Notes from the visit to the home-furnishing chain, for the design office.

They want a small black wall picture light with a shade that turns, for hanging above a picture or beside a bed. Their shoppers rent, so it must plug into any continental European 230 V socket, earthed or not, and go up on ordinary 4 mm wall screws. They expect 20,000 a year.

What they ask for:
- Without the cord, no more than 300 mm wide, 90 mm out from the wall and 65 mm high, so that it doesn't overpower a small frame.
- No more than 0.7 kg complete. The mounting must carry four times the lamp's own weight, and a knock from below must not lift the lamp off the wall.
- One hand turns the light from straight down to straight up, and it stays at any angle. They want a turning effort of 0.1 to 0.4 N m.
- It takes the E14 LED candle bulbs they already sell, up to 37 mm across and 104 mm long. The shopper changes the bulb without tools.
- A bulb of at least 400 lm that draws no more than 6 W.
- Someone lying in bed can switch it.
- Dry indoor rooms only. The luminaire standard, EN 60598, asks that the cord withstand a 60 N pull with no strain on its connections. Expect children to pull it in any direction, including sideways along the wall.

Price: they will list it if our factory cost stays under 12 euros, bulb included.

We would build it in our own sheet-metal lighting shop. There is nobody to spare for masking or hand finishing, and assembly is done at benches with ordinary hand tools.

# The design

## What the bulb and the cord demand

An E14 holder and a 104 mm bulb together measure about 131 mm, which decides the layout. The loads are:

- Hanging: 4 × 0.7 kg × 9.81 = 27 N at the mass limit.
- Cord: 60 N in any direction. Sideways along the wall is the worst, because it bends whatever holds the lamp out from the wall.
- Turning: 0.1 to 0.4 N m, and well above the moment of the shade's own weight.

## Laying the bulb along the wall

| Choice | Options | Outcome |
|---|---|---|
| Bulb direction | out from the wall; upright; along the wall | 131 mm breaks both the 90 mm and the 65 mm limit. Only along the wall fits. |
| Swivel | knuckle on a central stem; tube between two ears | On a stem, the holder and cord turn with the shade and need a stop. Between ears, they stand still on the axis. |
| Holding the angle | thumbscrew; detent; spring and friction | A thumbscrew adds a step, and a detent gives only fixed angles. Friction holds anywhere with one hand. |
| Shade | slotted steel tube; aluminium extrusion; open steel section | A full tube needs 163 mm of strip round its girth, against 108 mm with hems for the open section. Aluminium can't be spot welded to steel caps. The open section serves the cost aim. |

A steel tube, open along one side and closed by two caps, therefore turns between the ears of a U-shaped bracket.

The axis stands 54 mm from the wall. The cap rims are 54.7 mm across, so the lamp reaches 81.4 mm out, with 25 mm behind the rims for fingers. The bracket is 250 mm over the ears. That puts the middle of the bulb's globe about 14 mm from the lamp's middle, and leaves room to draw the bulb out of its holder.

## A pivot that lets the cord stand still

At the cord end a threaded lamp tube, M10 x 1, passes through the ear. Its two flats, 8.8 mm across, sit in a hole 9.1 mm across flats, so a tight bulb can't turn it. The cap runs only 1 mm from the ear, which leaves no room for a nut between them. A knurled nut outside and a steel bush inside clamp the ear instead.

The bush is also the journal, 14.8 mm in diameter. On it lie a nylon bearing carrying the cap, a polyester friction washer, a steel shim and a wave washer. The journal is 5.2 mm long:

1.0 flange + 0.8 cap + 2.0 washer + 0.5 shim + 0.9 wave washer = 5.2 mm

At that height the spring pushes with 35 N. The bearing rubs on the ear and the washer on the shim, at mean radii of about 9.75 and 9.6 mm. With a friction of 0.25:

35 × 0.25 × (9.75 + 9.6) = 169 N mm, or 0.17 N m

Paint on both faces of the cap squeezes the spring by a further 0.14 mm and raises this to about 0.20 N m. The shade weighs 0.12 kg and its centre lies at most 13.3 mm off the axis, which gives 0.016 N m. The drag is ten times that.

The far end uses the same bush, bearing and washer without a spring, on an M10 x 1 screw. There the head has 1 mm of end play, so it drops in between the ears and its length doesn't load the spring.

## Pulling the cord sideways

The bracket is 1.5 mm steel, 50 mm wide. Its weakest section is the back across a keyhole, where 34 mm of width remains: 34 × 1.5² / 6 = 12.75 mm³. If the near ear took the whole pull, the stress would be 60 × 53 / 12.75 = 250 MPa, above the 235 MPa yield.

The far ear therefore has to help. Its washer stands 0.4 mm from the bush's hexagon. As the near ear gives, the head is drawn along, the washer meets the hexagon and the far ear is loaded. I estimate its share at a third, which leaves 40 × 53 / 12.75 = 166 MPa at the keyhole.

Hanging hardly matters: 14 N per ear × 54 mm / 625 mm³ is about 1 MPa. The keyholes sit 12.5 mm in from the ends, close to the ears that load them. A third screw stops the lamp lifting off.

## The opening and the bulb

The shade is 52.4 mm across and 238 mm long, with an arc of 214 degrees. Both edges are hemmed inward, so neither cut edge faces the hand. The hems leave 46 mm between them, and a 37 mm bulb passes with 4.5 mm on each side. In place, the bulb is 5.9 mm from the hems.

## Working without masking or hand finishing

| Piece | Material | Process | What it asks of the shape |
|---|---|---|---|
| Bracket, 1 | steel S235, 1.5 mm | progressive die, black powder | one thickness, 1.5 mm inside bend radius, holes clear of the bends |
| Shade, 1 | steel DC01, 0.6 mm | roll formed with its hems, cut to length; black, white inside | one radius, open hems |
| End cap, 2 | steel DC01, 0.8 mm | drawn once, trimmed, pierced; black powder | 3 mm corner, flared lip |
| Cap bearing, 2 | nylon PA6 | moulded | even wall, no undercut |
| Friction washer, 2 | polyester PET, 2 mm | cut from strip | flat ring |
| Pivot bush, 2 | steel C10C | cold formed, pierced, tapped, zinc plated | no undercut, lead-in |

At 20,000 a year the bracket and caps justify press tools. One cap, bearing, washer and bush serve both ends, which halves those tools and helps the cost aim.

The head is spot welded before coating, because paint stops the weld. The holes need no masking: the cap's 17.4 mm hole still passes the 17.2 mm bearing with 70 µm of powder on its wall.

The threaded tube, nut, cord grip, holder, shim, wave washer, screws, bulb, switch and cord set are bought. The switch sits in the cord, so that it can hang beside the bed. The cord keeps its sheath through a nylon grip into a plastic holder, so the lamp is double insulated and needs no earth.

## Order of assembly

1. Weld the shade into both caps; coat the head and bracket.
2. Push in the bearings and lay a friction washer on each.
3. On the bench, lock the holder's dome on the threaded tube, jam a bush against it, and add the wave washer and shim.
4. Set the head between the ears and pass that unit out through the near ear. Fit the nut and grip.
5. Fit the far bush and its screw. Check the drag now, because a shim can't be added with the cord in place.
6. Thread the cord, wire the holder body outside the shade and snap it into the dome.
7. Drive the grip's clamp screw, then fit the switch and bulb.

## Verdicts and weak spots

| Target | Verdict |
|---|---|
| 300 × 90 × 65 mm | met: 273 × 81.4 × 54.7 mm over the grip, screw head and rims |
| 0.7 kg | met: sheet parts 0.39, bushes 0.03, bought parts 0.20, coat 0.01; 0.63 kg |
| Four times own weight | met: 25 N, about 1 MPa in the ears; at most 25 × 54 / 34 = 40 N pulls on the two wall screws together, far less than 6 mm plugs hold in sound masonry |
| Knock from below | met by the locking screw: its hole allows 5 − 4.2 = 0.8 mm of lift, and the keyholes let go only after 9 mm |
| Straight down to straight up | met: turns all round |
| 0.1 to 0.4 N m, stays put | 0.17 to 0.20 N m by calculation; to be tested |
| Bulb up to 37 × 104 mm, no tools | met for size; finger grip to be tested |
| 400 lm, 6 W | met: 470 lm, 4.9 W |
| Any socket | met: flat two-pin plug |
| Ordinary 4 mm wall screws | met: three of 4.2 mm, through 5 mm slots and hole |
| Dry indoor rooms | met: IP20 suffices there |
| Ordinary hand tools | met: spanners, pliers, a hexagon key and screwdrivers |
| Switched from bed | to be tested; the switch sits 1.3 m along the cord, 0.8 m above the floor under a lamp at 2.1 m |
| 60 N cord pull | open: up to 250 MPa against a yield of 235 MPa; needs a stronger bracket steel, then to be tested |
| 12 euros | not costed; the open steel section, shared end pieces and bought fittings serve it, but parts, tools and labour must be added up before release |

- **Drag:** it depends on friction. At 0.15, the slackest lamps could fall to about 0.08 N m, so each lamp needs a drag check. One that falls short gets a second shim, 0.2 mm thick, to squeeze the spring harder. The spring gives its 35 N over 0.68 mm, so the shim adds 35 × 0.2 / 0.68 = 10 N. At a friction of 0.15 that is 10 × 0.15 × 19.35 = 29 N mm, which brings the slackest lamp to about 0.11 N m. Its drag is then checked again.
- **Cord pull:** a small spot under the near wall screw's head may yield in a straight sideways pull. The grip is rated for 60 N, but the far ear's share is only an estimate. A pull toward the far end must first close the 1 mm of end play, so there the near ear takes more of it, at worst all 60 N and thus 250 MPa. Before release the bracket must therefore change from S235 to a cold-forming steel such as S355MC, which yields at 355 MPa, takes the 1.5 mm bend radius and adds no weight. The model doesn't have it yet.
- **Switch:** it breaks one core and the plug fits either way round, so a contact may stay live. The instructions must tell the user to pull the plug before changing the bulb.
- **Cord length:** from a socket 0.3 m above the floor, 1.1 m of cord would reach no higher than 1.4 m, too low for a lamp above most pictures. A picture 1 m tall, with its middle 1.5 m above the floor, puts the lamp at about 2.1 m, which is 1.8 m above the socket. The cord is therefore 3 m long and leaves 1.2 m to go sideways; a socket further off needs an extension lead. The added 1.9 m weighs 0.07 kg and adds to the cost. Under a lamp beside the bed, 1.3 m above the floor, the switch would hang down to the floor. The instructions must tell the user to lay it on the bedside table there.
- **Two colours:** the welded head is black, but the shade is white inside. Whether the edge between them stays clean without masking is to be tested.

The model that follows shows a lamp that needs no second shim.

design.py (build123d, millimetres) builds the pieces and their assembly, and ends with product, the parts list, where each made piece names the folder of its shop programs. Its other words: bodies: what moves as one, the first standing still; joins: how the copies of a body hold; joints: a tree, each at 0 in the pose drawn; holds_by: the pair that keeps a setting, or hand, or load; flexible: thin and springy; cables: drawn only; order: each copy with the way it comes from, and how far; show: about six seconds of the product at work; stands: false if it is held, hung or bolted down; mounted: what a wall, door or bench holds; comes_out: pulls right out; yearly: how many are made in a year; spec: the ratings, loads, sizes and flows of such a product.

FILE: design.py
"""Tubular wall lamp: a steel shade swivels between the ears of a bracket and is held by a friction pivot."""
import math

from build123d import *


# The wall is the plane x = 0, the head lies along y, the cord enters at -y.
AXIS_X = 54  # wall to pivot axis
AXIS_Z = 250

# Bracket
BRACKET_L = 250  # over the ears
BRACKET_W = 50
BRACKET_T = 1.5
BEND_R = 1.5
NOSE_R = 16
EAR_ANGLE = 34  # each tapered edge
PIVOT_HOLE = 10.3  # passes M10 x 1
PIVOT_FLATS = 9.1  # two flats in the near hole key the nipple
KEY_PITCH = 225  # two keyholes, close to the ears that load them
KEY_ENTRY, KEY_SLOT, KEY_DROP = 9, 5, 9
FIX_HOLE, FIX_AT, FIX_L = 5, 18, 25  # a locking screw stops the lamp lifting off its keyholes
EAR_APEX = AXIS_X + NOSE_R / math.sin(math.radians(EAR_ANGLE))  # where the tapered edges would meet
EAR_STRAIGHT = EAR_APEX - BRACKET_W / 2 / math.tan(math.radians(EAR_ANGLE))

# End caps
CAP_D = 54
CAP_H = 13.5
CAP_T = 0.8
CAP_R = 3  # outside corner
LIP_R, LIP_ANGLE = 4, 25  # the rim flares a little, and leads the shade in
CAP_HOLE = 17.4  # takes the bearing, with room for the coat

# Pivots: each cap runs in a nylon bearing on a steel bush that is screwed to its ear.
# The near one locates and brakes the head: ear, bearing, cap, friction washer, shim, wave washer, hexagon.
# The far one floats: a second friction washer keeps its cap on the bearing, and brings its ear to bear on a pulled cord
THREAD_D, THREAD_P = 10, 1  # lamp thread M10 x 1
JOURNAL_D, LEAD_IN = 14.8, 0.4  # takes washers for a 15 mm shaft
BEARING_BORE, BEARING_D, BEARING_L = 15, 17.2, 2.6  # the bearing's sleeve passes the cap and centres the friction washer
FLANGE_T = 1  # the bearing's flange parts cap and ear
WASHER_D, WASHER_BORE, WASHER_T = 24, 17.4, 2  # the bearing's flange is as wide
SHIM_D, SHIM_BORE, SHIM_T = 21, 15, 0.5  # DIN 988; keeps the wave's crests off the plastic
WAVE_D, WAVE_BORE, WAVE_T, WAVE_H = 22, 15.2, 0.25, 0.9  # 1.58 high when free: it pushes with 35 N
HEX_AF, HEX_T = 22, 4  # the bush's head
END_PLAY = 1  # at the far ear: the head drops in freely, and its length doesn't load the spring
EDGE = 0.3  # broken edges
CAP_AT = BRACKET_T + FLANGE_T  # places are measured inward from an ear's outer face
SHIM_AT = CAP_AT + CAP_T + WASHER_T
HEX_AT = SHIM_AT + SHIM_T + WAVE_H
JOURNAL_L = HEX_AT - BRACKET_T  # sets the squeeze on the wave washer
FAR_L, FAR_HEAD, FAR_HEAD_H, FAR_SOCKET = 8, 14, 3, 5  # the far pivot's screw, DIN 908

# Shade
SHADE_T = 0.6
SHADE_R = CAP_D / 2 - CAP_T  # outside: it lies in the caps' skirts
SHADE_AT = CAP_AT + CAP_R
SHADE_L = BRACKET_L - 2 * SHADE_AT - END_PLAY
SHADE_ARC = 214  # leaves an opening of 140 between the hems
SHADE_AIM = 18  # the opening looks this far toward the wall from straight down
HEM_LAND, HEM_R, HEM_LEG = 1, 0.3, 3  # both edges are hemmed inward

# Cord entry, of lamp fittings: a nipple, a knurled nut that clamps it to the ear, and a cord grip that locks the nut
NIPPLE_L, NIPPLE_BORE, NIPPLE_FLATS = 30, 7, 8.8
NIPPLE_IN = 10  # so much of it lies in the holder's entry
COLLAR_D, COLLAR_T, COLLAR_R = 17.5, 4.5, 1.8
RIBS, RIB_W, RIB_H = 48, 0.6, 0.3
GRIP_L, GRIP_D, GRIP_TIP, GRIP_MOUTH = 15.5, 13.5, 11.5, 9
GRIP_THREAD, GRIP_FLARE = 5.3, 1.7
PASSAGE_W, PASSAGE_H = 6.8, 4.6  # passes flat cord up to 6.3 x 3.8
TEETH, TOOTH_H, TOOTH_PITCH = 3, 0.4, 2  # round ribs across the flat that faces the clamp screw
CLAMP_D, CLAMP_P, CLAMP_L, CLAMP_AT = 7, 1, 6, 10  # nylon set screw on the wall side
CLAMP_GAP = 2.2  # driven in flush, with about 0.3 N m, the screw squeezes the 3.3 cord to this over the ribs
CLAMP_TIP = PASSAGE_H / 2 - TOOTH_H - CLAMP_GAP

# Lamp holder for the E14 cap, and candle bulb. The dome is screwed on and locked; the wired body snaps into it without turning.
HOLDER_AT = HEX_AT + HEX_T
NIPPLE_AT = HOLDER_AT + NIPPLE_IN - NIPPLE_L
HOLDER_L, HOLDER_D, HOLDER_SKIRT, HOLDER_DOME, HOLDER_MOUTH = 53, 31, 28, 26, 22
HOLDER_NECK, HOLDER_ENTRY, HOLDER_FLOOR = 16, 10.5, 25.5
LOCK_D, LOCK_P, LOCK_L, LOCK_AT = 3, 0.5, 4, 4  # the dome's set screw bears on a flat of the nipple
SPIGOT_D, SPIGOT_PLAY = 27, 0.1  # the body's back, in the dome
HOOK_W, HOOK_L, HOOK_H, HOOK_AT = 5, 2.5, 0.6, 20  # two hooks catch in windows of the dome
ARM_T, ARM_GAP, ARM_ROOT = 1.2, 1, 32  # each hook stands on a spring arm, freed with a screwdriver
SLIDE_W, SLIDE_H = 3, 1  # two slides stop the body turning in the dome
E14_D, E14_P, E14_FROM, E14_TO = 14, 2.82, 31, 45  # Edison thread of holder and bulb; the holder's is plastic
CONTACT_D, CONTACT_AT, STRIP_T = 7, 27, 0.5
SIDE_TO = 35  # the side contact meets the bulb's cap only when the cap's rim is 3 inside the skirt
TERMINAL_AT, TERMINAL_OFF, TERMINAL_D = 19, 8, 3.5  # the two poles keep the creepage for 250 V
BULB_D, BULB_L, BULB_WIDE, BULB_SEAM = 35, 100, 57, 47  # C35
BULB_CAP, BULB_NECK = 21, 17.5

# Cord set
CORE_D, CORE_PITCH = 3.3, 2.1  # flat sheathed cord 2 x 0.75 mm2, 5.4 x 3.3, as two strands side by side
CORD_SIDE = (CLAMP_TIP + PASSAGE_H / 2) / 2  # the clamp screw holds the cord against the side of the passage
SWITCH_L, SWITCH_W, SWITCH_H, SWITCH_END_W, SWITCH_END_H = 62, 24, 17.5, 12, 11
ROCKER_L, ROCKER_W, ROCKER_AT, ROCKER_TILT = 16, 9, 14.3, 8
ENTRY_W, ENTRY_H, ENTRY_L = 5.8, 3.6, 9
PLUG_W, PLUG_H, PLUG_FLAT, PLUG_L, PLUG_RELIEF = 35.3, 13.7, 26.1, 34, 18  # CEE 7/16
PIN_D, PIN_L, PIN_PITCH = 4, 19, 18.6  # CEE 7/16
SWITCH_X, SWITCH_Y, PLUG_X, PLUG_Y = 30, 20, 110, -120
SCREW_D, SCREW_L, SCREW_HEAD, SCREW_HEAD_H = 4.2, 32, 8, 3.5  # wall screws

UP = (Align.CENTER, Align.CENTER, Align.MIN)
DOWN = (Align.CENTER, Align.CENTER, Align.MAX)


def make_bracket():
    """The back lies on z = 0 and the ears stand up; -x is the top."""
    with BuildPart() as bracket:
        with BuildSketch(Plane.YZ) as channel:
            Rectangle(BRACKET_L, EAR_APEX, align=(Align.CENTER, Align.MIN))
            with Locations((0, BRACKET_T)):
                Rectangle(BRACKET_L - 2 * BRACKET_T, EAR_APEX, align=(Align.CENTER, Align.MIN), mode=Mode.SUBTRACT)
            fillet(channel.vertices().group_by(Axis.Y)[0], BEND_R + BRACKET_T)
            fillet([v for v in channel.vertices() if abs(v.Y - BRACKET_T) < 0.01], BEND_R)
        extrude(amount=BRACKET_W / 2, both=True)
        with BuildSketch(Plane.XZ) as ear:
            w = BRACKET_W / 2
            Polygon((-w, 0), (w, 0), (w, EAR_STRAIGHT), (0, EAR_APEX), (-w, EAR_STRAIGHT), align=None)
            fillet(ear.vertices().sort_by(Axis.Y)[-1], NOSE_R)
        extrude(amount=BRACKET_L, both=True, mode=Mode.INTERSECT)
        with BuildSketch(Plane.XZ), Locations((0, AXIS_X)):  # near ear
            Circle(PIVOT_HOLE / 2)
            Rectangle(PIVOT_FLATS, 2 * PIVOT_HOLE, mode=Mode.INTERSECT)
        extrude(amount=BRACKET_L, mode=Mode.SUBTRACT)
        with BuildSketch(Plane.XZ), Locations((0, AXIS_X)):  # far ear
            Circle(PIVOT_HOLE / 2)
        extrude(amount=-BRACKET_L, mode=Mode.SUBTRACT)
        with BuildSketch(), GridLocations(0, KEY_PITCH, 1, 2):
            Circle(KEY_ENTRY / 2)
            SlotCenterPoint((-KEY_DROP / 2, 0), (0, 0), KEY_SLOT)
        extrude(amount=BRACKET_T, mode=Mode.SUBTRACT)
        with Locations((-FIX_AT, 0, BRACKET_T)):
            Hole(FIX_HOLE / 2)
    return bracket.part


def make_end_cap():
    r, corner, lip = CAP_D / 2, CAP_R - CAP_T, LIP_R * math.sin(math.radians(LIP_ANGLE))
    with BuildPart() as cap:
        with BuildSketch(Plane.XZ):
            with BuildLine():
                outside = FilletPolyline((0, 0), (r, 0), (r, CAP_H - lip), radius=CAP_R)
                inside = FilletPolyline((0, CAP_T), (r - CAP_T, CAP_T), (r - CAP_T, CAP_H - lip), radius=corner)
                flares = [JernArc(wall @ 1, (0, 1), radius, -90) for wall, radius in ((outside, LIP_R), (inside, LIP_R + CAP_T))]
                Line(flares[0] @ 1, flares[1] @ 1)
                Line(outside @ 0, inside @ 0)
            make_face()
            Rectangle(CAP_D, CAP_H, align=Align.MIN, mode=Mode.INTERSECT)
        revolve(axis=Axis.Z)
        Hole(CAP_HOLE / 2)
    return cap.part


def make_shade():
    """Along z; the middle of the shell lies toward +x."""
    with BuildPart() as shade:
        with BuildSketch():
            Circle(SHADE_R)
            Circle(SHADE_R - SHADE_T, mode=Mode.SUBTRACT)
            Polygon((0, 0), *[Vector(2 * SHADE_R, 0).rotate(Axis.Z, SHADE_ARC * k / 4) for k in (0, 1, 2)], align=None, mode=Mode.INTERSECT)
            fold = HEM_R + SHADE_T
            with BuildSketch(mode=Mode.PRIVATE) as hem, Locations((SHADE_R - fold, HEM_LAND)):
                Circle(fold)
                Rectangle(2 * fold, fold, align=(Align.CENTER, Align.MAX), mode=Mode.SUBTRACT)
                Circle(HEM_R, mode=Mode.SUBTRACT)
                with Locations((HEM_R, 0)):
                    Rectangle(SHADE_T, HEM_LAND, align=(Align.MIN, Align.MAX))
                with Locations((-HEM_R, 0)):
                    Rectangle(SHADE_T, HEM_LEG, align=(Align.MAX, Align.MAX))
            add(hem.sketch, rotation=SHADE_ARC / 2)
            mirror(about=Plane.XZ)
        extrude(amount=SHADE_L)
    return shade.part


def ring(outside, bore, height):
    with BuildPart() as piece:
        Cylinder(outside / 2, height, align=UP)
        Hole(bore / 2)
    return piece.part


def make_friction_washer():
    return ring(WASHER_D, WASHER_BORE, WASHER_T)


def make_cap_bearing():
    """The flange lies between ear and cap; the sleeve stands in the cap's hole."""
    with BuildPart() as bearing:
        Cylinder(WASHER_D / 2, FLANGE_T, align=UP)
        Cylinder(BEARING_D / 2, FLANGE_T + BEARING_L, align=UP)
        Hole(BEARING_BORE / 2)
        chamfer(bearing.edges().group_by(Axis.Z)[-1], EDGE)
    return bearing.part


def make_pivot_bush():
    """The journal's end seats on an ear at z = 0; the hexagon backs the wave washer."""
    with BuildPart() as bush:
        with Locations((0, 0, JOURNAL_L)):
            Cylinder(HEX_AF / math.sqrt(3), HEX_T, align=UP)
        chamfer(bush.edges().filter_by(GeomType.CIRCLE), 2 * EDGE)
        with BuildSketch():
            RegularPolygon(HEX_AF / 2, 6, major_radius=False)
        extrude(amount=JOURNAL_L + HEX_T, mode=Mode.INTERSECT)
        Cylinder(JOURNAL_D / 2, JOURNAL_L, align=UP)
        chamfer(bush.edges().sort_by(Axis.Z)[0], LEAD_IN)
        Hole(THREAD_D / 2)
    return bush.part


def make_pivot_screw():
    with BuildPart() as screw:
        Cylinder(THREAD_D / 2, FAR_L, align=DOWN)
        Cylinder(FAR_HEAD / 2, FAR_HEAD_H, align=UP)
        chamfer([screw.edges().sort_by(Axis.Z)[end] for end in (0, -1)], THREAD_P / 2)
        with BuildSketch(Plane.XY.offset(FAR_HEAD_H)):
            RegularPolygon(FAR_SOCKET / 2, 6, major_radius=False)
        extrude(amount=-FAR_SOCKET, mode=Mode.SUBTRACT)
    return screw.part


def make_nipple():
    """The ends of its bore are eased for the cord."""
    with BuildPart() as nipple:
        add(ring(THREAD_D, NIPPLE_BORE, NIPPLE_L))
        chamfer(nipple.edges().filter_by(GeomType.CIRCLE), EDGE)
        Box(2 * THREAD_D, NIPPLE_FLATS, NIPPLE_L, align=UP, mode=Mode.INTERSECT)
    return nipple.part


def make_knurled_nut():
    with BuildPart() as rib:
        with BuildSketch(Plane.XZ) as side, Locations((COLLAR_D / 2, 0)):
            Rectangle(COLLAR_R + RIB_H, COLLAR_T, align=(Align.MAX, Align.MIN))
            fillet(side.vertices().group_by(Axis.Y)[-1].sort_by(Axis.X)[-1], COLLAR_R)
        extrude(amount=RIB_W / 2, both=True)
    with BuildPart() as nut:
        Cylinder(COLLAR_D / 2 - RIB_H, COLLAR_T, align=UP)
        fillet(nut.edges().sort_by(Axis.Z)[-1], COLLAR_R + RIB_H)
        with PolarLocations(0, RIBS):
            add(rib.part)
        Hole(THREAD_D / 2)
    return nut.part


def make_cord_grip():
    """A tapered sleeve, which seats on the knurled nut at z = 0."""
    with BuildPart() as grip:
        Cone(GRIP_D / 2, GRIP_TIP / 2, GRIP_L, align=UP)
        fillet(grip.edges().sort_by(Axis.Z)[-1], 0.6)
        Cylinder(THREAD_D / 2, GRIP_THREAD, align=UP, mode=Mode.SUBTRACT)
        with BuildSketch():
            RectangleRounded(PASSAGE_H, PASSAGE_W, 1.5)
        extrude(amount=GRIP_L, mode=Mode.SUBTRACT)
        with Locations((0, 0, GRIP_L)):
            Cone(GRIP_MOUTH / 2 - GRIP_FLARE, GRIP_MOUTH / 2, GRIP_FLARE, align=DOWN, mode=Mode.SUBTRACT)
        with BuildSketch(Plane.XZ), Locations((PASSAGE_H / 2, CLAMP_AT)), GridLocations(0, TOOTH_PITCH, 1, TEETH):
            Circle(TOOTH_H)
        extrude(amount=PASSAGE_W / 2, both=True)
        with BuildSketch(Plane.YZ.offset(CLAMP_TIP + CLAMP_P)), Locations((0, CLAMP_AT)):
            Circle(CLAMP_D / 2)
        extrude(amount=-GRIP_D, mode=Mode.SUBTRACT)
    return grip.part


def set_screw(d, pitch, length):
    """Slotted, with its flat tip on z = 0."""
    with BuildPart() as screw:
        Cylinder(d / 2, length, align=UP)
        chamfer(screw.edges().sort_by(Axis.Z)[0], 0.6 * pitch)
        with Locations((0, 0, length)):
            Box(d, pitch, 1.5 * pitch, align=DOWN, mode=Mode.SUBTRACT)
    return screw.part


def make_clamp_screw():
    return set_screw(CLAMP_D, CLAMP_P, CLAMP_L)


def make_holder_set_screw():
    return set_screw(LOCK_D, LOCK_P, LOCK_L)


def make_shim():
    return ring(SHIM_D, SHIM_BORE, SHIM_T)


def make_wave_washer():
    rise, turns = (WAVE_H - WAVE_T) / 2, [math.radians(a) for a in range(0, 360, 10)]
    rims = [Edge.make_spline([(d / 2 * math.cos(a), d / 2 * math.sin(a), rise + rise * math.cos(3 * a)) for a in turns], periodic=True)
            for d in (WAVE_BORE, WAVE_D)]
    with BuildPart() as washer:
        extrude(Face.make_surface_from_curves(*rims), amount=WAVE_T, dir=(0, 0, 1))
    return washer.part


def make_holder_contact():
    """The centre contact, on a strip from its push-in terminal."""
    with BuildPart() as contact:
        with Locations((0, -TERMINAL_OFF, HOLDER_FLOOR)):
            Box(TERMINAL_D, TERMINAL_D, HOLDER_FLOOR - TERMINAL_AT, align=DOWN)
            Box(TERMINAL_D, TERMINAL_OFF, STRIP_T, align=(Align.CENTER, Align.MIN, Align.MIN))
        with Locations((0, 0, HOLDER_FLOOR)):
            Cylinder(CONTACT_D / 2, CONTACT_AT - HOLDER_FLOOR, align=UP)
    return contact.part


def make_holder_side_contact():
    """A short tongue at the bottom of the plastic thread, on its push-in terminal."""
    with BuildPart() as contact:
        with Locations((0, TERMINAL_OFF, HOLDER_FLOOR)):
            Box(TERMINAL_D, TERMINAL_D, SIDE_TO - HOLDER_FLOOR, align=UP)
        Cylinder(E14_D / 2, SIDE_TO, align=UP, mode=Mode.SUBTRACT)
        with Locations((0, TERMINAL_OFF, HOLDER_FLOOR)):
            Box(TERMINAL_D, TERMINAL_D, HOLDER_FLOOR - TERMINAL_AT, align=DOWN)
    return contact.part


def make_holder_dome():
    r = SPIGOT_D / 2 + SPIGOT_PLAY
    with BuildPart() as dome:
        with BuildSketch(Plane.XZ):
            with BuildLine():
                crown = RadiusArc((HOLDER_NECK / 2, 7), (HOLDER_D / 2, 14), -14)
                Polyline(crown @ 1, (HOLDER_D / 2, HOLDER_DOME), (r, HOLDER_DOME), (r, 15), (r - 3, 12), (0, 12), (0, 0), (HOLDER_NECK / 2, 0), crown @ 0)
            make_face()
        revolve(axis=Axis.Z)
        Hole(NIPPLE_BORE / 2)
        Cylinder(THREAD_D / 2, HOLDER_ENTRY, align=UP, mode=Mode.SUBTRACT)
        with Locations((0, 0, HOOK_AT + HOOK_L)):
            Box(2 * HOLDER_D, HOOK_W + 1, HOOK_L + 0.5, align=DOWN, mode=Mode.SUBTRACT)
        with Locations((0, 0, TERMINAL_AT - 1)):
            Box(SLIDE_W + SPIGOT_PLAY, 2 * (r + SLIDE_H), HOLDER_DOME, align=UP, mode=Mode.SUBTRACT)
        with BuildSketch(Plane.XZ), Locations((0, LOCK_AT)):
            Circle(LOCK_D / 2)
        extrude(amount=-HOLDER_NECK, mode=Mode.SUBTRACT)
    return dome.part


def make_holder_body():
    r = SPIGOT_D / 2
    with BuildPart() as body:
        with BuildSketch(Plane.XZ):
            Polygon((0, HOOK_AT), (r, HOOK_AT), (r + HOOK_H, HOOK_AT + HOOK_L), (0, HOOK_AT + HOOK_L), align=None)
        revolve(axis=Axis.Z)
        Box(2 * HOLDER_D, HOOK_W, HOLDER_L, align=UP, mode=Mode.INTERSECT)
        with Locations((0, 0, HOLDER_DOME)):
            Cylinder(r, HOLDER_DOME - TERMINAL_AT, align=DOWN)
            Box(SLIDE_W, 2 * (r + SLIDE_H), HOLDER_DOME - TERMINAL_AT, align=DOWN)
            Cylinder(HOLDER_SKIRT / 2, HOLDER_L - HOLDER_DOME, align=UP)
        with BuildSketch(), PolarLocations(2 * r - ARM_T, 2):  # a slot round each hook's arm
            Rectangle(2 * (r + ARM_GAP), HOOK_W + 2 * ARM_GAP)
            Rectangle(2 * r, HOOK_W, mode=Mode.SUBTRACT)
        extrude(amount=ARM_ROOT, mode=Mode.SUBTRACT)
        with Locations((0, 0, HOLDER_L)):
            CounterBoreHole(E14_D / 2, HOLDER_MOUTH / 2, HOLDER_L - E14_TO, HOLDER_L - HOLDER_FLOOR)
        add([make_holder_contact(), make_holder_side_contact()], mode=Mode.SUBTRACT)
    return body.part


def make_bulb_cap():
    r = E14_D / 2
    with BuildPart() as cap:
        with BuildSketch(Plane.XZ):
            Polygon((0, 0), (2, 0), (r - 1, 4.4), (r, 6), (r, BULB_CAP), (0, BULB_CAP), align=None)
        revolve(axis=Axis.Z)
    return cap.part


def make_bulb_globe():
    with BuildPart() as globe:
        with BuildSketch(Plane.XZ):
            with Locations((0, BULB_WIDE)):
                Ellipse(BULB_D / 2, BULB_L - BULB_WIDE)
                Ellipse(BULB_D / 2 - 1.2, BULB_L - BULB_WIDE - 1.2, mode=Mode.SUBTRACT)
            with Locations((0, BULB_SEAM)):
                Rectangle(BULB_D, BULB_L, align=Align.MIN, mode=Mode.INTERSECT)
        revolve(axis=Axis.Z)
    return globe.part


def make_bulb_housing():
    rim = BULB_D / 2 * math.sqrt(1 - ((BULB_WIDE - BULB_SEAM) / (BULB_L - BULB_WIDE)) ** 2)
    with BuildPart() as housing:
        with BuildSketch(Plane.XZ):
            with BuildLine():
                side = Spline((BULB_NECK / 2, BULB_CAP + 2), (rim, BULB_SEAM), tangents=((0.1, 1), (0.1, 1)))
                Polyline(side @ 0, (BULB_NECK / 2, BULB_CAP), (0, BULB_CAP), (0, BULB_SEAM), side @ 1)
            make_face()
        revolve(axis=Axis.Z)
    return housing.part


def switch_shell(keep):
    """One half of the cord switch; the cord runs along x."""
    with BuildPart() as shell:
        with BuildSketch():
            Rectangle(0.5 * SWITCH_L, SWITCH_W)
            Rectangle(SWITCH_L, SWITCH_END_W)
            make_hull()
        extrude(amount=SWITCH_H)
        with BuildSketch(Plane.XZ):
            with Locations((0, SWITCH_H / 2)):
                Rectangle(0.6 * SWITCH_L, SWITCH_H)
                Rectangle(SWITCH_L, SWITCH_END_H)
            make_hull()
        extrude(amount=SWITCH_W, both=True, mode=Mode.INTERSECT)
        fillet(shell.edges(), 2.5)
        with Locations((0, 0, SWITCH_H / 2)), GridLocations(SWITCH_L, 0, 2, 1):
            Box(2 * ENTRY_L, ENTRY_W, ENTRY_H, mode=Mode.SUBTRACT)
        split(bisect_by=Plane.XY.offset(SWITCH_H / 2), keep=keep)
    return shell.part


def make_switch_base():
    return switch_shell(Keep.BOTTOM)

def make_switch_cover():
    with BuildPart() as cover:
        add(switch_shell(Keep.TOP))
        with Locations((0, 0, SWITCH_H)):
            Box(ROCKER_L + 0.5, ROCKER_W + 0.4, SWITCH_H - 1, mode=Mode.SUBTRACT)
        with Locations(Location((0, 0, ROCKER_AT), (90, 0, 0))):
            Cylinder(1.05, ROCKER_W + 2.4, mode=Mode.SUBTRACT)
    return cover.part


def make_switch_rocker():
    r = ROCKER_L / 2
    with BuildPart() as rocker:
        with BuildSketch(Plane.XZ), Locations(Location((0, ROCKER_AT), ROCKER_TILT)):
            Circle(r)
            Polygon((-r, -1.5), (r, -1.5), (r, 4.6), (0, 3.7), (-r, 4.6), align=None, mode=Mode.INTERSECT)
        extrude(amount=ROCKER_W / 2, both=True)
        with Locations(Location((0, 0, ROCKER_AT), (90, 0, 0))):
            Cylinder(1, ROCKER_W + 2)
    return rocker.part

def make_plug():
    with BuildPart() as plug:
        for z, width, flat, high in ((0, PLUG_W, PLUG_FLAT, PLUG_H), (PLUG_L / 2, PLUG_W, PLUG_FLAT, PLUG_H), (PLUG_L, 17, 11, 10)):
            with BuildSketch(Plane.XY.offset(z)):
                w, f, h = width / 2, flat / 2, high / 2
                Polygon((-w, 0), (-f, -h), (f, -h), (w, 0), (f, h), (-f, h), align=None)
        loft(ruled=True)
        with BuildSketch(Plane.XY.offset(PLUG_L)):
            SlotOverall(ENTRY_W + 3, ENTRY_H + 3)
        extrude(amount=PLUG_RELIEF)
        with GridLocations(PIN_PITCH, 0, 2, 1):
            Cylinder(PIN_D / 2, PIN_L, align=DOWN)
        fillet(plug.edges().group_by(Axis.Z)[0], 1.4)
    return plug.part


def pan_screw(length):
    with BuildPart() as screw:
        Cylinder(SCREW_HEAD / 2, SCREW_HEAD_H, align=UP)
        fillet(screw.edges().sort_by(Axis.Z)[-1], 1.8)
        Cylinder(SCREW_D / 2, length, align=DOWN)
        chamfer(screw.edges().sort_by(Axis.Z)[0], 1.7)
        with Locations((0, 0, SCREW_HEAD_H)):
            for turn in (0, 90):
                Box(4.4, 0.9, 2, rotation=(0, 0, turn), align=DOWN, mode=Mode.SUBTRACT)
    return screw.part


def make_wall_screw():
    return pan_screw(SCREW_L)


def make_locking_screw():
    return pan_screw(FIX_L)


EAR_Y = BRACKET_L / 2
MOUTH_Y = -EAR_Y - COLLAR_T - GRIP_L
CORD_X = AXIS_X + CORD_SIDE
SCREW_Z = AXIS_Z + KEY_DROP + (KEY_SLOT - SCREW_D) / 2  # the bracket hangs on the ends of its slots


def inward(end, depth):
    """A place on the pivot axis, so far in from the near (-1) or far (1) ear's outer face; z points inward."""
    return Location((AXIS_X, end * (EAR_Y - depth), AXIS_Z), (90 * end, 0, 0))


if __name__ == "__main__":
    ends = (-1, 1)
    cap, bearing, bush, screw = make_end_cap(), make_cap_bearing(), make_pivot_bush(), make_wall_screw()
    washer = make_friction_washer()
    holder, bulb = inward(-1, HOLDER_AT), inward(-1, HOLDER_AT + CONTACT_AT)
    grip = inward(-1, -COLLAR_T) * Rot(180, 0, 0)
    switch = Location((SWITCH_X, SWITCH_Y, 0), (0, 0, 90))
    assembly = Compound(children=[
        Location((0, 0, AXIS_Z), (0, 90, 0)) * make_bracket(),  # Bracket-1
        inward(-1, SHADE_AT) * Rot(0, 0, SHADE_AIM - 90) * make_shade(),  # Shade-1
        *[inward(end, CAP_AT + play) * cap for end, play in zip(ends, (0, END_PLAY))],  # End cap
        *[inward(end, BRACKET_T + play) * bearing for end, play in zip(ends, (0, END_PLAY))],  # Cap bearing
        *[inward(end, BRACKET_T) * bush for end in ends],  # Pivot bush
        *[inward(end, CAP_AT + CAP_T + play) * washer for end, play in zip(ends, (0, END_PLAY))],  # Friction washer
        inward(-1, SHIM_AT) * make_shim(),  # Shim-1
        inward(-1, SHIM_AT + SHIM_T) * make_wave_washer(),  # Wave washer-1
        inward(1, 0) * Rot(180, 0, 0) * make_pivot_screw(),  # Pivot screw-1
        inward(-1, NIPPLE_AT) * make_nipple(),  # Nipple-1
        inward(-1, 0) * Rot(180, 0, 0) * make_knurled_nut(),  # Knurled nut-1
        grip * make_cord_grip(),  # Cord grip-1
        grip * Location((CLAMP_TIP, 0, CLAMP_AT), (0, -90, 0)) * make_clamp_screw(),  # Clamp screw-1
        holder * make_holder_dome(),  # Lamp holder dome-1
        holder * Location((0, NIPPLE_FLATS / 2, LOCK_AT), (-90, 0, 0)) * make_holder_set_screw(),  # Lamp holder set screw-1
        holder * make_holder_body(),  # Lamp holder body-1
        holder * make_holder_contact(),  # Lamp holder contact-1
        holder * make_holder_side_contact(),  # Lamp holder side contact-1
        bulb * make_bulb_cap(),  # Bulb cap-1
        bulb * make_bulb_housing(),  # Bulb housing-1
        bulb * make_bulb_globe(),  # Bulb globe-1
        switch * make_switch_base(),  # Cord switch base-1
        switch * make_switch_cover(),  # Cord switch cover-1
        switch * make_switch_rocker(),  # Cord switch rocker-1
        Location((PLUG_X, PLUG_Y, PLUG_H / 2), (-90, 0, 0)) * make_plug(),  # Plug-1
        *[Location((BRACKET_T, end * KEY_PITCH / 2, SCREW_Z), (0, 90, 0)) * screw for end in ends],  # Wall screw
        Location((BRACKET_T, 0, AXIS_Z + FIX_AT), (0, 90, 0)) * make_locking_screw(),  # Locking screw-1
    ])


def cores(side):
    """One core of the flat cord: 1 is switched and feeds the centre contact, -1 runs through to the side contact."""
    # The cord is 3,000 long, with the switch 1,300 from the lamp; it is drawn shorter
    s, low, mid = side * CORE_PITCH / 2, CORE_D / 2, SWITCH_H / 2
    entry, turn = SWITCH_L / 2 - ENTRY_L, (PLUG_X - SWITCH_X) / 2
    lamp = [([AXIS_X, HOLDER_AT + TERMINAL_AT - EAR_Y, AXIS_Z + side * TERMINAL_OFF], [0, -1, -side]),
            ([CORD_X, HOLDER_AT + HOLDER_ENTRY + 1 - EAR_Y, AXIS_Z + s], [0, -1, 0]),
            ([CORD_X, MOUTH_Y + GRIP_FLARE + 2, AXIS_Z + s], [0, -1, 0]),
            ([CORD_X, MOUTH_Y, AXIS_Z - 1 + s], [0, -1, -0.6]),
            ([AXIS_X - s / 2, MOUTH_Y - 10 - s * 0.8, AXIS_Z - 22], [0, -0.15, -1]),
            ([AXIS_X - s * 0.8, MOUTH_Y - 11.5 - s * 0.6, AXIS_Z - 60], [0, 0, -1]),
            ([AXIS_X - s, MOUTH_Y - 6, 50], [0, 0.1, -1]),
            ([SWITCH_X + 10 - s, -90, low], [-0.3, 1, 0]),
            ([SWITCH_X - s, SWITCH_Y - SWITCH_L / 2, mid], [0, 1, 0]),
            ([SWITCH_X - s, SWITCH_Y - entry, mid], [0, 1, 0])]
    mains = [([SWITCH_X - s, SWITCH_Y + entry, mid], [0, 1, 0]),
             ([SWITCH_X - s, SWITCH_Y + SWITCH_L / 2, mid], [0, 1, 0]),
             ([SWITCH_X - s, EAR_Y - turn, low], [0, 1, 0]),
             ([SWITCH_X + turn, EAR_Y + s, low], [1, 0, 0]),
             ([PLUG_X + s, EAR_Y - turn, low], [0, -1, 0]),
             ([PLUG_X + s, 0, low], [0, -1, 0]),
             ([PLUG_X + s, PLUG_Y + PLUG_L + PLUG_RELIEF, PLUG_H / 2], [0, -1, 0])]
    return [{"d": CORE_D, "finish": "white plastic", "through": [["frame", *point] for point in run]} for run in (lamp, mains)]


def thread(male, start, end, d=THREAD_D, pitch=THREAD_P):
    """From and to: heights on the z axis, or points."""
    start, end = (at if isinstance(at, list) else [0, 0, at] for at in (start, end))
    return {"male": male, "d": d, "pitch": pitch, "from": start, "to": end}


def put(way, travel, *copies):
    return [{"put": [copy], "from": way, "travel": travel} for copy in copies]


def through_opening(travel, *copies):
    """In through the shade's opening, then along the axis."""
    return [{"put": [copy], "path": [[0, travel, 0], [-20, 0, -70]]} for copy in copies]


HOLDER = "E14 lamp holder with push-in terminals, plastic thread, plain skirt, class II, 250 V 2 A"
DOME = "snap-on dome for E14 lamp holder, M10x1 entry with set screw"
GRIP = "female cord grip M10x1, black nylon, ribbed seat and M7 set screw, for flat cord, 60 N"
BULB = "LED candle bulb E14, 35 x 100, 230 V 4.9 W, 470 lm"
SWITCH = "in-line cord switch, 2 A 250 V, single-pole, flat cord"
product = {
    "name": "Tubular wall lamp",
    "yearly": 20000,
    "pieces": {
        "Bracket": {"folder": "bracket", "material": "mild steel S235", "finish": "black paint"},
        "Shade": {"folder": "shade", "material": "steel DC01", "finish": "black paint", "inside": "white paint"},
        "End cap": {"folder": "end_cap", "material": "steel DC01", "finish": "black paint"},
        "Cap bearing": {"folder": "cap_bearing", "material": "PA6", "finish": "black plastic"},
        "Friction washer": {"folder": "friction_washer", "material": "PET", "finish": "black plastic"},
        "Pivot bush": {"folder": "pivot_bush", "material": "cold-heading steel C10C", "finish": "zinc steel",
                       "threads": [thread(False, 0, JOURNAL_L + HEX_T)]},
        "Pivot screw": {"bought": "screw plug DIN908 M10x1, steel, hexagon socket 5", "material": "mild steel S235", "finish": "blackened steel",
                        "grams": 7.3, "threads": [thread(True, -1.5 * THREAD_P, -FAR_L)]},
        "Shim": {"bought": "shim ring 15 x 21 x 0.5, steel, DIN 988", "material": "steel strip, cold rolled", "finish": "steel", "grams": 0.7},
        "Wave washer": {"bought": "wave spring washer 15 x 22 x 0.25, for 15 mm shaft, 35 N", "material": "spring steel", "finish": "bright steel",
                        "grams": 0.4, "flexible": True},
        "Nipple": {"bought": "threaded lamp tube M10x1 x 30 with two flats, zinc plated steel", "material": "zinc steel", "finish": "zinc steel",
                   "grams": 8.5, "threads": [thread(True, 0, NIPPLE_L)]},
        "Knurled nut": {"bought": "knurled lamp nut M10x1, 17.5 x 4.5, brass, lacquered black", "material": "brass", "finish": "black paint", "grams": 5.5,
                        "threads": [thread(False, 0, COLLAR_T)]},
        "Cord grip": {"bought": GRIP, "material": "pa6", "finish": "black plastic", "grams": 1.2,
                      "threads": [thread(False, 0, GRIP_THREAD),
                                  thread(False, [-GRIP_TIP / 2, 0, CLAMP_AT], [-PASSAGE_H / 2, 0, CLAMP_AT], CLAMP_D, CLAMP_P)]},
        "Clamp screw": {"bought": GRIP, "material": "pa6", "finish": "black plastic", "grams": 0.2,
                        "threads": [thread(True, 0, CLAMP_L, CLAMP_D, CLAMP_P)]},
        "Lamp holder dome": {"bought": DOME, "material": "pbt, glass-filled", "finish": "black plastic", "grams": 6,
                             "threads": [thread(False, 0, HOLDER_ENTRY),
                                         thread(False, [0, HOLDER_NECK / 2, LOCK_AT], [0, THREAD_D / 2, LOCK_AT], LOCK_D, LOCK_P)]},
        "Lamp holder set screw": {"bought": DOME, "material": "zinc steel", "finish": "zinc steel", "grams": 0.2,
                                  "threads": [thread(True, 0, LOCK_L, LOCK_D, LOCK_P)]},
        "Lamp holder body": {"bought": HOLDER, "material": "pbt, glass-filled", "finish": "black plastic", "grams": 11,
                             "threads": [thread(False, E14_TO, E14_FROM, E14_D, E14_P)]},
        "Lamp holder contact": {"bought": HOLDER, "material": "brass", "finish": "brass", "grams": 1},
        "Lamp holder side contact": {"bought": HOLDER, "material": "brass", "finish": "brass", "grams": 1},
        "Bulb cap": {"bought": BULB, "material": "brass, nickel-plated", "finish": "nickel", "grams": 3,
                     "threads": [thread(True, BULB_CAP, 6, E14_D, E14_P)]},
        "Bulb housing": {"bought": BULB, "material": "pbt over aluminium", "finish": "white plastic", "grams": 11.4},
        "Bulb globe": {"bought": BULB, "material": "pc", "finish": "opal white", "grams": 8.6},
        "Cord switch base": {"bought": SWITCH, "material": "pc", "finish": "white plastic", "grams": 6.8},
        "Cord switch cover": {"bought": SWITCH, "material": "pc", "finish": "white plastic", "grams": 4.2},
        "Cord switch rocker": {"bought": SWITCH, "material": "pc", "finish": "white plastic", "grams": 1.4},
        "Plug": {"bought": "European flat mains plug 2.5 A, on 3 m of flat sheathed cord 2 x 0.75 mm2, class II", "material": "pvc",
                 "finish": "white plastic", "grams": 122},
        # Pan-head screws for 6 mm nylon wall plugs; the plugs lie in the wall and are left out
        "Wall screw": {"bought": "TAPPING 4.2x32"},
        "Locking screw": {"bought": "TAPPING 4.2x25"},
    },
    "bodies": {"frame": ["Bracket-1"],
               "head": ["Shade-1", "End cap-1", "End cap-2", "Cap bearing-1", "Cap bearing-2", "Friction washer-1", "Friction washer-2"],
               "rocker": ["Cord switch rocker-1"], "bulb": ["Bulb cap-1", "Bulb housing-1", "Bulb globe-1"]},
    "joins": [["Shade-1", "End cap-1", "weld"], ["Shade-1", "End cap-2", "weld"],  # three spot welds in each skirt
              ["Lamp holder body-1", "Lamp holder dome-1", "snap"],
              ["Bulb globe-1", "Bulb housing-1", "glue"]],  # as the bulb is sold
    "joints": [
        # Holder and cord stand still, so the head needs no stop.
        {"name": "swivel", "type": "hinge", "on": "frame", "moves": "head", "at": [AXIS_X, 0, AXIS_Z], "axis": [0, 1, 0],
         "holds_by": ["Friction washer-1", "Shim-1"]},
        {"name": "switch", "type": "hinge", "on": "frame", "moves": "rocker", "at": [SWITCH_X, SWITCH_Y, ROCKER_AT], "axis": [-1, 0, 0],
         "range": [0, 2 * ROCKER_TILT]},
        # The bulb unscrews toward the far cap and leaves through the opening.
        {"name": "relamp", "type": "screw", "on": "frame", "moves": "bulb", "at": [AXIS_X, 0, AXIS_Z], "axis": [0, 1, 0], "pitch": E14_P,
         "range": [0, 5 * 360], "comes_out": True},
    ],
    "cables": cores(1) + cores(-1),
    "order": [
        # The head is welded and coated; then its bearings are pushed in, and a friction washer is laid over each.
        {"group": "head", "steps": [{"put": ["Shade-1"]}, *put([0, -1, 0], 20, "End cap-1", "Cap bearing-1"),
                                    *put([0, 1, 0], 20, "End cap-2", "Cap bearing-2"), *through_opening(25, "Friction washer-1"),
                                    *through_opening(-25, "Friction washer-2")]},
        # On the bench, with no cord yet: the dome is locked on a flat, and the bush is jammed against it with 1.5 N m.
        {"group": "pivot", "steps": [{"put": ["Nipple-1"]}, *put([0, 1, 0], 15, "Lamp holder dome-1"), *put([0, 0, -1], 10, "Lamp holder set screw-1"),
                                     *put([0, -1, 0], 25, "Pivot bush-1", "Wave washer-1", "Shim-1")]},
        {"group": "bulb", "steps": [{"put": ["Bulb cap-1", "Bulb housing-1", "Bulb globe-1"]}]},
        {"group": "lamp", "steps": [
            {"put": ["Bracket-1"]},
            *put([1, 0, 0], 60, "@head"),
            *through_opening(35, "@pivot"),
            *put([0, -1, 0], 15, "Knurled nut-1", "Cord grip-1"),  # the nut with 2 N m; the ear's flats hold the nipple meanwhile
            *through_opening(-25, "Pivot bush-2"),
            *put([0, 1, 0], 15, "Pivot screw-1"),  # with 3 N m; an offset ring spanner holds the bush
            # The cord comes in through grip, nipple and dome, with its sheath on. The body is wired outside the shade and snapped in.
            {"put": ["Lamp holder body-1", "Lamp holder contact-1", "Lamp holder side contact-1"], "path": [[0, 15, 0], [-20, 0, -70]]},
            *put([-1, 0, 0], 15, "Clamp screw-1"),
            *put([0, 0, 1], 30, "Plug-1"),  # it comes moulded on the cord
            {"put": ["Cord switch base-1", "Cord switch cover-1", "Cord switch rocker-1"], "from": [0, 0, 1], "travel": 30},
            *through_opening(35, "@bulb")]},
        {"put": ["Wall screw-1", "Wall screw-2"]},  # set to the sheet's thickness before the lamp is hung
        {"put": ["@lamp"], "path": [[0, 0, KEY_DROP], [30, 0, 0]]},
        # With the opening turned up, a screwdriver passes over the hems and the bulb to this screw.
        {"put": ["Locking screw-1"], "path": [[FIX_L + 0.5, 0, 0], [0, 0, 40]]},
    ],
    "show": [{"move": {"switch": 2 * ROCKER_TILT}, "seconds": 0.4}, {"light": True, "seconds": 0.8},
             {"move": {"swivel": -110}, "seconds": 1.4}, {"move": {"swivel": -200}, "seconds": 1.2}, {"move": {"swivel": 0}, "seconds": 2.2}],
    "stands": False,
    "mounted": ["Bracket-1", "Wall screw-1", "Wall screw-2", "Locking screw-1"],
    # Double insulated: the cord keeps its sheath from the nylon grip into the plastic holder, so there is no earth.
    # The plug goes in either way round, so either contact may be live.
    # Rated for LED bulbs, which carry their own fusible resistor; the plug has no fuse.
    "spec": {"volts": 230, "watts": 4.9, "ip": 20, "grams": 630, "mates": [["Bracket-1", f"holes {KEY_PITCH}"]],
             "loads": [{"on": "Shade-1", "newtons": 25, "way": [0, 0, -1]}, {"on": "Cord grip-1", "newtons": 60, "way": [0, 0, -1]},
                       {"on": "Cord grip-1", "newtons": 60, "way": [0, -1, 0]}, {"joint": "relamp", "newton_metres": 1.2}]},
}
